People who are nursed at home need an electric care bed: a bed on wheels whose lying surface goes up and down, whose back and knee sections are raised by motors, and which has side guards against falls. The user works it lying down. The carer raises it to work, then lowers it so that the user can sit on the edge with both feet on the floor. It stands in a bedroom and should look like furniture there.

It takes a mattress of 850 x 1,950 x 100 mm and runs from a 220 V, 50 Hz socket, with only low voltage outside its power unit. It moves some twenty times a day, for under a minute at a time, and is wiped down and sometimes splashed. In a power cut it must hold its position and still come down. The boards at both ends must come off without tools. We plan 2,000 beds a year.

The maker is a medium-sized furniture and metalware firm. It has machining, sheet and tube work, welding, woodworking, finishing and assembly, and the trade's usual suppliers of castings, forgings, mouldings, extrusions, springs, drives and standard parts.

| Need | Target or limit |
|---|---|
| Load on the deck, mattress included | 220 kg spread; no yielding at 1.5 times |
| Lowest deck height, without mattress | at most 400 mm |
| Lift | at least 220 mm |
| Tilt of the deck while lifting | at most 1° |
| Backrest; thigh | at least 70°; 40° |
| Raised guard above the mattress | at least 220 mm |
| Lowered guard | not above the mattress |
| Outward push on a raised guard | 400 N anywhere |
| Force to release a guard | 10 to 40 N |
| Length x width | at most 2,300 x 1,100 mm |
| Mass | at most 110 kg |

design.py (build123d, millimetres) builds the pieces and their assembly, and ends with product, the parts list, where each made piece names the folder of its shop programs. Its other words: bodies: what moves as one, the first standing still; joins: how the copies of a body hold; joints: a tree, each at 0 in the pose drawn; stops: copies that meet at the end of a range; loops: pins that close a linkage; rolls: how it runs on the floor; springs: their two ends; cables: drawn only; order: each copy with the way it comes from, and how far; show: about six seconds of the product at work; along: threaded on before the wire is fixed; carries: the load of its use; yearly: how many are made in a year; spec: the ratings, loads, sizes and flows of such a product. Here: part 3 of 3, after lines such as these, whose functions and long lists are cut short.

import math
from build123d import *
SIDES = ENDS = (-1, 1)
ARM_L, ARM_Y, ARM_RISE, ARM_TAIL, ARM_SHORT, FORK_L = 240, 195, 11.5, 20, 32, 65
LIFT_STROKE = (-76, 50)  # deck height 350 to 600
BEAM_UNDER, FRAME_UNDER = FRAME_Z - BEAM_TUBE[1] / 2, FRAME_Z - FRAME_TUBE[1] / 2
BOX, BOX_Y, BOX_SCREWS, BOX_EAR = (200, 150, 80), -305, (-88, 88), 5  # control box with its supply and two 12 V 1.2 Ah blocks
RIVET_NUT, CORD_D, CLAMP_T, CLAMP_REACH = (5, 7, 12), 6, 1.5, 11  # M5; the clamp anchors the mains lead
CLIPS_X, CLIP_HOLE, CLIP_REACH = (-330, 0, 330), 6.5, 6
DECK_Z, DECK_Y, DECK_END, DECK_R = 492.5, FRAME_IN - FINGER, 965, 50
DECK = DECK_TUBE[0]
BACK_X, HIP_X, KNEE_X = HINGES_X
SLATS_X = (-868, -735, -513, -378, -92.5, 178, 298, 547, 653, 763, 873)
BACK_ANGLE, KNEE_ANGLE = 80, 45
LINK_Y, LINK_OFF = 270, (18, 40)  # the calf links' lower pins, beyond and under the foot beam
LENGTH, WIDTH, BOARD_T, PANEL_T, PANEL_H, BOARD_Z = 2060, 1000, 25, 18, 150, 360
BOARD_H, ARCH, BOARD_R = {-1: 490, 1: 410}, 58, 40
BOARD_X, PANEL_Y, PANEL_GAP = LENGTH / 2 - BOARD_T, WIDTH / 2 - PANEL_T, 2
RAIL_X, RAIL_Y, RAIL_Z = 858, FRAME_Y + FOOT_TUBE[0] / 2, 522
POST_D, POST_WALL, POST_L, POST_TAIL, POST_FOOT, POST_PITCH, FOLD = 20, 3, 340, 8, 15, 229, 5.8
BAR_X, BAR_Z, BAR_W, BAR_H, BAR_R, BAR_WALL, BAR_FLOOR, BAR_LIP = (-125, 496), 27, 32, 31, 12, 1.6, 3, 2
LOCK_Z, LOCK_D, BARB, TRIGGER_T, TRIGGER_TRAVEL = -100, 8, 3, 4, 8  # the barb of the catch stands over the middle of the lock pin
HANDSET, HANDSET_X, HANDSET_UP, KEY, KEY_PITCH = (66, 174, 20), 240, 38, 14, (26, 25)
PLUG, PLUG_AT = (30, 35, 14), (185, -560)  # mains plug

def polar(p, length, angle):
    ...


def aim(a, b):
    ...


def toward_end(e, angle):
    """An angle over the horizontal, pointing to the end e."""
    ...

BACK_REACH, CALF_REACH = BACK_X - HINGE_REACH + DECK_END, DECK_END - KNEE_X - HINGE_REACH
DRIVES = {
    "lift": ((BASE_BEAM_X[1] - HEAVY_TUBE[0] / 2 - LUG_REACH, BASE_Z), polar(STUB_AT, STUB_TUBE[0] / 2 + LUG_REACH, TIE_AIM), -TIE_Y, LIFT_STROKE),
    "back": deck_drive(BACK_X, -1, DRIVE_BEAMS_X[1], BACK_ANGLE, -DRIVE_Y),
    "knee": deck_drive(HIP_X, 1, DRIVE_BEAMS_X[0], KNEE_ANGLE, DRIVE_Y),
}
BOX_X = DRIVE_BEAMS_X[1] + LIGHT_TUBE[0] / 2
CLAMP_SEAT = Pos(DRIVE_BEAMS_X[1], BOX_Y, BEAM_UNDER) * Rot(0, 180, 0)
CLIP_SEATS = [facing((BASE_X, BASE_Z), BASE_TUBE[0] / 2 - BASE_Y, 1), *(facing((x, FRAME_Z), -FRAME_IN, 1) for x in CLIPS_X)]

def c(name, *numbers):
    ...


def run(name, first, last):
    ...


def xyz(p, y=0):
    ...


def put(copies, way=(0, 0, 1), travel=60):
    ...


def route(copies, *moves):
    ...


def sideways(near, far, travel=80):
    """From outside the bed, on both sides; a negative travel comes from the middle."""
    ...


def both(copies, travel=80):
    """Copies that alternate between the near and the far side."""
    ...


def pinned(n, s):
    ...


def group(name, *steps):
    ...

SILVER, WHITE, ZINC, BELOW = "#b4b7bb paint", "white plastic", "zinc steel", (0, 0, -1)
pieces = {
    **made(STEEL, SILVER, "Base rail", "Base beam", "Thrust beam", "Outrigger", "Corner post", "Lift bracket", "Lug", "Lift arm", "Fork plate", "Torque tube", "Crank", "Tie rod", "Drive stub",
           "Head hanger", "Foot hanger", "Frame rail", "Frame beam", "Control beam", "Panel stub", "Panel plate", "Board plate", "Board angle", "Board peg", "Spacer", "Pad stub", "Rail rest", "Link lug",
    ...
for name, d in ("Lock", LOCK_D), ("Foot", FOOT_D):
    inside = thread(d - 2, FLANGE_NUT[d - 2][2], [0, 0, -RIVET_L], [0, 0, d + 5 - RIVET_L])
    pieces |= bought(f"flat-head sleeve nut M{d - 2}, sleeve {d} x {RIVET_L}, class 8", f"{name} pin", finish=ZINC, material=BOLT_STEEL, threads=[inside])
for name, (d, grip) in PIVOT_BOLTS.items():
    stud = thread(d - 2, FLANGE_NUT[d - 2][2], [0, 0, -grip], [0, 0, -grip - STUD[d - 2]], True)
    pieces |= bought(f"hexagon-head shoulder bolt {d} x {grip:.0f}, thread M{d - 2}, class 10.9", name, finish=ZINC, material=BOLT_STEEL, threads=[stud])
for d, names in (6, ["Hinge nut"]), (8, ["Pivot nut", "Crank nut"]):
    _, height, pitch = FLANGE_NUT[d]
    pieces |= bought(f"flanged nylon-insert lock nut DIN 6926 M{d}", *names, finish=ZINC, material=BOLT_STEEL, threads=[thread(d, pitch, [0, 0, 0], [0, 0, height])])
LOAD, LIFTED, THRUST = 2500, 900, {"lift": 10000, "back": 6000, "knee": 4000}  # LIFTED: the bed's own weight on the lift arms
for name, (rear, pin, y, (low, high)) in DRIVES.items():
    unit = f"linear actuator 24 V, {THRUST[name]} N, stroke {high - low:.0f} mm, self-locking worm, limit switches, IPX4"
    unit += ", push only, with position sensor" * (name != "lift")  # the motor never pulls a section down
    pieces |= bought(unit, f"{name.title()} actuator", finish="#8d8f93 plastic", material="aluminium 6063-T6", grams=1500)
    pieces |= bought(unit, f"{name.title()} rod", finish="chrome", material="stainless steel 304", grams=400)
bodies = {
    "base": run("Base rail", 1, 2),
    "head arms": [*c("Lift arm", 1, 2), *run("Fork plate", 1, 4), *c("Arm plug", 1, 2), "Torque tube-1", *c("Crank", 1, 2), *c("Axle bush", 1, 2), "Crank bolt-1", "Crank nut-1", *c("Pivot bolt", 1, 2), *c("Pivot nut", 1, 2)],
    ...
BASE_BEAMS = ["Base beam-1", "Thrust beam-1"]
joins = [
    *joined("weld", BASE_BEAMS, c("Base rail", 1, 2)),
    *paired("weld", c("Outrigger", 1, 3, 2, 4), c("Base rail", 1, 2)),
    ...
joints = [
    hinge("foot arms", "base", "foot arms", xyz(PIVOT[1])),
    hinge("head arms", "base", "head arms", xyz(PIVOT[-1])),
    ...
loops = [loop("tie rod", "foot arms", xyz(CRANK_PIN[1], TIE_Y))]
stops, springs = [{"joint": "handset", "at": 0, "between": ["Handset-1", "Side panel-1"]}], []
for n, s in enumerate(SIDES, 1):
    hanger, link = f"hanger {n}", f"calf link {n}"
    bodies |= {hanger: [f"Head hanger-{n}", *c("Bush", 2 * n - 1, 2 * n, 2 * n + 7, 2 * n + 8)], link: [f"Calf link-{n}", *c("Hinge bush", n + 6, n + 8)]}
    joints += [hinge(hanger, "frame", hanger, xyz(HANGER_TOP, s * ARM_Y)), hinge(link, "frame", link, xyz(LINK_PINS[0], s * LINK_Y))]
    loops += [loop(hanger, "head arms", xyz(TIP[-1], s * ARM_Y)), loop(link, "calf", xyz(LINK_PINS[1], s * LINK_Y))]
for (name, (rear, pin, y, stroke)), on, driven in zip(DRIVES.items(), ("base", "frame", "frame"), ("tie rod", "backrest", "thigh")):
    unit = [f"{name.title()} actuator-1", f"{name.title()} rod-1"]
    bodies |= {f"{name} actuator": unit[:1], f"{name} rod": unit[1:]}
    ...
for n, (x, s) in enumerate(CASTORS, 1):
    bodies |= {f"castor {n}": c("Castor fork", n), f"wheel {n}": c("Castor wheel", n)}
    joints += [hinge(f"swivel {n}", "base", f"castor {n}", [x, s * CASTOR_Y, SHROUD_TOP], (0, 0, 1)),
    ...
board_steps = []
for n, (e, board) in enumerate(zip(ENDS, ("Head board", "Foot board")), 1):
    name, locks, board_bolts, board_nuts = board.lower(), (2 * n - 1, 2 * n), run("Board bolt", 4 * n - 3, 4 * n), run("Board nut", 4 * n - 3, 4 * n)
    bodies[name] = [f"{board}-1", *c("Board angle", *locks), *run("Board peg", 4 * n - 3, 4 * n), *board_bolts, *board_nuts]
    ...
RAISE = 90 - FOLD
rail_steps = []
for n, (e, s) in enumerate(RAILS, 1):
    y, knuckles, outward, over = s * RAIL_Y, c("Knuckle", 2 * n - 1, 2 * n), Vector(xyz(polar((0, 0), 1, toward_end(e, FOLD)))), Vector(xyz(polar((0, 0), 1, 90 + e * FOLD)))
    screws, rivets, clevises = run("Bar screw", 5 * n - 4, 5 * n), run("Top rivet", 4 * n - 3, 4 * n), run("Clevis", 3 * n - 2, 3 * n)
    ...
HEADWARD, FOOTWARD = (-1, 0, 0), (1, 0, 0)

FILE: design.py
order = [
    put(BASE_BEAMS), put(run("Lift bracket", 1, 4)), put(c("Lug", 1, 2), HEADWARD), *both(c("Base rail", 1, 2)), put(run("Outrigger", 1, 4)), put(run("Corner post", 1, 4), travel=100),
    *both(run("Beam plug", 3, 6), -15),
    put(run("Post plug", 1, 4), travel=20), put(["Cable clip-1"], (0, 1, 0), 10),
    *(put([f"Castor stem-{n}", f"Castor fork-{n}", f"Castor wheel-{n}", top], BELOW, 70) for n, top in enumerate(c("Castor pedal", 1, 2) + c("Castor cover", 1, 2), 1)),
    *both(run("Castor screw", 1, 4), 30), *both(run("Buffer bolt", 1, 4), 50), *both(run("Buffer", 1, 4), -40), *both(run("Buffer nut", 1, 4), -25),
]

for n, e in enumerate(ENDS, 1):
    order += [group(f"arms {n}", put(c("Torque tube", n)), *both(c("Crank", 2 * n - 1, 2 * n), 250), *both(c("Lift arm", 2 * n - 1, 2 * n)), put(run("Fork plate", 4 * n - 3, 4 * n)),
                    put(c("Arm plug", 2 * n - 1, 2 * n), xyz(polar((0, 0), -1, toward_end(e, ARM_RISE))), 15), *both(c("Axle bush", 2 * n - 1, 2 * n), 35), put(c("Axle", n), (0, 1, 0), 450))]
order += [
    group("tie rod", put(["Tie rod-1"]), put(["Drive stub-1"], (0, 1, 0)), put(c("Lug", 3, 4), FOOTWARD), put(["Stub plug-1"], (0, 1, 0), 15), *both(run("Bush", 13, 16), 15)),
    put(["@arms 2"], travel=200), route(["@tie rod"], [0, 0, 40], [200, 0, 0], [0, 0, 300]), put(["@arms 1"], travel=250), *both(run("Axle bolt", 1, 4), 30),
    put(c("Crank bolt", 1, 2), (0, -1, 0), 65), put(c("Crank nut", 1, 2), (0, 1, 0), 20),
    put(["Lift actuator-1", "Lift rod-1"], BELOW, 100), *pinned(7, 1), put(["Pivot nut-8"], travel=30), put(["Pivot bolt-8"], (0, 1, 0), 55),
]
for n, s in enumerate(SIDES, 1):
    order += [group(f"hanger {n}", put(c("Head hanger", n)), *both(c("Bush", 2 * n - 1, 2 * n, 2 * n + 7, 2 * n + 8), 15)), put([f"@hanger {n}"]), *pinned(n, s)]

order += [
    group("seat", put(c("Seat side", 1, 2)), put(["Slat-5"]), put(c("Seat bar", 1, 2)), put(run("Hinge lug", 1, 8))),
    group("frame", put([*run("Frame beam", 1, 3), "Control beam-1"]), put([*run("Lug", 5, 12), *c("Foot hanger", 1, 2), *run("Link lug", 1, 4)], BELOW), *both(c("Frame rail", 1, 2)),
          put(run("Rail rest", 1, 4), BELOW), put(c("Pad stub", 1, 2)), *sideways(run("Panel stub", 1, 3), run("Panel stub", 4, 6)), *sideways(run("Panel plate", 1, 3), run("Panel plate", 4, 6)),
          put(c("Board plate", 1, 2), HEADWARD), put(c("Board plate", 3, 4), FOOTWARD),
          *sideways(c("Spacer", 1, 2, 5, 6), c("Spacer", 3, 4, 7, 8), 30), put(["@seat"]), *both(run("Bush", 5, 8), 15), *both(run("Deck plug", 9, 12), 15), put(run("Pad", 1, 6), travel=10),
          put(c("Rail plug", 1, 2), HEADWARD, 15), put(c("Rail plug", 3, 4), FOOTWARD, 15), *both(c("Beam plug", 1, 2), -15),
          put(c("Rivet nut", 1, 2), FOOTWARD, 15), put(["Rivet nut-3"], BELOW, 15), put(run("Cable clip", 2, 4), (0, 1, 0), 10)),
    put(["@frame"], travel=250), *(step for n in range(3, 7) for step in pinned(n, -1 if n % 2 else 1)),
    *rail_steps,
    put(["Control box-1"], BELOW, 100), put(c("Box screw", 1, 2), FOOTWARD, 20), put(["Cord clamp-1"], BELOW, 20), put(["Clamp screw-1"], BELOW, 20),
    group("backrest", put(["Back hoop-1"]), put([*c("Deck bar", 1, 2), *run("Slat", 1, 4)]), put(c("Hinge eye", 1, 2), FOOTWARD), put(["Drive tube-1"], BELOW), put([*c("Lever", 1, 2), *c("Gusset", 1, 2)], BELOW),
          put(c("Deck plug", 1, 2), FOOTWARD, 15), *both(c("Hinge bush", 1, 2), 8)),
    group("thigh", put(c("Thigh side", 1, 2)), put([*c("Deck bar", 3, 4), *c("Slat", 6, 7)]), put([*c("Hinge eye", 3, 4), *run("Hinge lug", 9, 12)]), put(["Drive tube-2"], BELOW),
          put([*c("Lever", 3, 4), *c("Gusset", 3, 4)], BELOW), put(c("Deck plug", 3, 4), HEADWARD, 15), put(c("Deck plug", 5, 6), FOOTWARD, 15), *both(c("Hinge bush", 3, 4), 8)),
    group("calf", put(["Calf hoop-1"]), put(["Deck bar-5", *run("Slat", 8, 11)]), put(c("Hinge eye", 5, 6), HEADWARD), put(run("Hinge lug", 13, 16), BELOW), put(c("Deck plug", 7, 8), HEADWARD, 15),
          *both(c("Hinge bush", 5, 6), 8)),
    route(["@backrest"], [0, 0, 28], [-68, 0, 0], [0, 0, 150]), route(["@thigh"], [0, 0, 28], [68, 0, 0], [0, 0, 150]), route(["@calf"], [0, 0, 10], [8, 0, 0], [0, 0, 200]),
    route(c("Hinge bolt", 1, 3, 5), [0, -28, 0], [0, 0, 60]), route(c("Hinge bolt", 2, 4, 6), [0, 28, 0], [0, 0, 60]), *both(run("Hinge nut", 1, 6), -18),
    *(step for n, s in enumerate(SIDES, 1) for step in (group(f"link {n}", put(c("Calf link", n)), put(c("Hinge bush", n + 6, n + 8), (0, s, 0), 8)), put([f"@link {n}"], BELOW))),
    *both(run("Hinge bolt", 7, 10), 30), *both(run("Hinge nut", 7, 10), -18),
    put(["Back actuator-1", "Back rod-1"], BELOW, 60), *pinned(9, -1), *pinned(10, -1),
    put(["Knee actuator-1", "Knee rod-1"], BELOW, 60), *pinned(11, 1), *pinned(12, 1),
]
for n, s in enumerate(SIDES, 1):
    panel_bolts = run("Panel bolt", 6 * n - 5, 6 * n)
    order += [group(f"panel {n}", put(c("Side panel", n)), put(run("Insert", 6 * n - 5, 6 * n), (0, -s, 0), 15)),
              put([f"@panel {n}"], (0, s, 0)), route(panel_bolts[::2], [0, -s * 20, 0], [0, 0, -100]), route(panel_bolts[1::4], [0, -s * 54, 0], [0, 0, 120]),
              route(panel_bolts[3:4], [0, -s * 20, 0], [0, 0, 120])]  # the middle one passes between a seat bar and the panel
order += [*board_steps, put(["Handset-1", *run("Handset key", 1, 8)]), put(["Mains plug-1"])]


def lead(d, *stations):
    """A cable through stations, each a body, a point and, where the cable is held, its direction."""
    points = [Vector(p) for _, p, *_ in stations]
    through = [[body, list(p), list(way[0] if way else (points[k + 1] - points[k - 1]).normalized())] for k, (body, p, *way) in enumerate(stations)]
    return {"d": d, "finish": "#dedad6 plastic", "through": through}


def slack(body, *points):
    return [(body, p) for p in points]


def clip(k, way, up=0):
    return "frame" if k else "base", (CLIP_SEATS[k] * Pos(0, -up, CLIP_REACH)).position, way


def coil(a, b, turns):
    run_of = Vector(b) - Vector(a)
    frame = Plane(a, z_dir=run_of)
    return [frame.from_local_coords((*polar((0, 0), 9, 90 * k), run_of.length * k / (4 * turns))) for k in range(4 * turns + 1)]


def socket(k, way=FOOTWARD):
    """One of the five in the end of the control box, under its beam, where the plugs stay clear of the base"""
    return "frame", [BOX_X, BOX_Y + 26 * (k - 2), BEAM_UNDER - 25], way


def outlet(name):
    """Where the lead leaves the near side of a gearbox."""
    rear, pin, middle, _ = DRIVES[name]
    return f"{name} actuator", xyz(polar(rear, 115, aim(rear, pin)), middle - 31), NEAR


NEAR, FAR = (0, -1, 0), (0, 1, 0)

ANCHOR = "frame", (CLAMP_SEAT * Pos(CLAMP_REACH, 0, CORD_D / 2 + CLAMP_T)).position, FAR
cables = [
    lead(4.5, ("handset", [HANDSET_X, -(WIDTH + HANDSET[2]) / 2, BOARD_Z + PANEL_H + HANDSET_UP - HANDSET[1] - 32], BELOW),
         *slack("base", *coil((236, -512, 172), (178, -530, 22), 20), (160, -510, 12), *coil((180, -485, 30), (300, -460, 120), 19), (335, -420, 190)),
         *slack("frame", (300, -405, 340), (285, -408, 425)), clip(3, FOOTWARD, -3), *slack("frame", (354, -392, 430), (354, -335, 408)), socket(2)),
    lead(CORD_D, socket(0, HEADWARD), ANCHOR, *slack("frame", (356, -266, 400)),
         *slack("base", (285, -268, 220), (170, -285, 192)), clip(0, HEADWARD, 3), *slack("base", (12, -285, 115), (105, -300, 30), (180, -400, 4), (185, -480, 4)), ("base", [*PLUG_AT, PLUG[2] / 2], NEAR)),
    lead(5, outlet("lift"), *slack("base", (255, -150, 190), (235, -250, 120), (150, -250, 55), (55, -255, 110), (22, -280, 165)), clip(0, FOOTWARD, -3),
         *slack("base", (190, -275, 180), (315, -285, 205)), *slack("frame", (359, -284, 385)), socket(3)),
    lead(5, outlet("back"), *slack("frame", (269, -235, 390), (316, -254, 405)), socket(4)),
    lead(5, outlet("knee"), *slack("frame", (-345, -100, 390), (-375, -330, 400), (-372, -408, 425)), clip(1, FOOTWARD), *slack("frame", (-175, -414, 434)), clip(2, FOOTWARD),
         *slack("frame", (175, -414, 434)), clip(3, FOOTWARD, 3), *slack("frame", (360, -400, 432), (364, -356, 408)), socket(1)),
]

product = {
    "name": "Electric home care bed",
    "yearly": 2000,
    "pieces": pieces,
    "bodies": bodies,
    "joins": joins,
    "joints": joints,
    "loops": loops,
    "stops": stops,
    "springs": springs,
    "cables": cables,
    "rolls": {"along": [1, 0, 0], "wheels": [[f"wheel {n}", f"Castor wheel-{n}"] for n in range(1, 5)]},
    "order": order,
    "show": [
        {"move": {f"trigger {n}": TRIGGER_TRAVEL for n in range(1, 5)}, "seconds": 0.3},
        {"move": {f"rail {n}": RAISE for n in range(1, 5)}, "seconds": 1.2},
        {"move": {f"trigger {n}": 0 for n in range(1, 5)}, "seconds": 0.3},
        {"move": {"lift": LIFT_STROKE[1]}, "seconds": 1.2},
        {"move": {"back": DRIVES["back"][3][1]}, "seconds": 1.2},
        {"move": {"back": DRIVES["back"][3][1] / 2, "knee": DRIVES["knee"][3][1]}, "seconds": 1.2},
        {"move": {"lift": LIFT_STROKE[0]}, "seconds": 1.4},
    ],
    "carries": [{"on": run("Slat", 1, 11), "newtons": LOAD}],
    "spec": {"size": [LENGTH, None, None], "volts": 220, "watts": 150,
             "loads": [*({"on": "Top bar-1", "newtons": newtons, "way": way, "at": [x - RAIL_X, -RAIL_Y, RAIL_Z + BAR_Z + BAR_H / 2]} for x, newtons, way in ((BAR_X[0], 500, NEAR), (POST_PITCH, 750, BELOW))),
                       {"on": "Slat-9", "newtons": 1000, "way": BELOW, "at": [SLATS_X[8], 0, DECK_Z + DECK / 2]},
                       {"on": "Calf hoop-1", "newtons": 1350, "way": BELOW, "at": [DECK_END, -LINK_Y, DECK_Z + DECK / 2]},
                       {"on": "Head board-1", "newtons": 500, "way": HEADWARD, "at": [-BOARD_X, 0, BOARD_Z + BOARD_H[-1]]}],
             "work": [{"drive": "lift", "by": "motor", "out": "foot arms", "travel": 62, "newtons": (LOAD + LIFTED) * ARM_L, "rated": THRUST["lift"]},
                      {"drive": "back", "by": "motor", "out": "backrest", "travel": BACK_ANGLE, "newtons": 0.45 * LOAD * BACK_REACH / 2, "rated": THRUST["back"]},
                      {"drive": "knee", "by": "motor", "out": "thigh", "travel": KNEE_ANGLE, "newtons": 0.3 * LOAD * 0.8 * (KNEE_X - HIP_X), "rated": THRUST["knee"]}]},
}
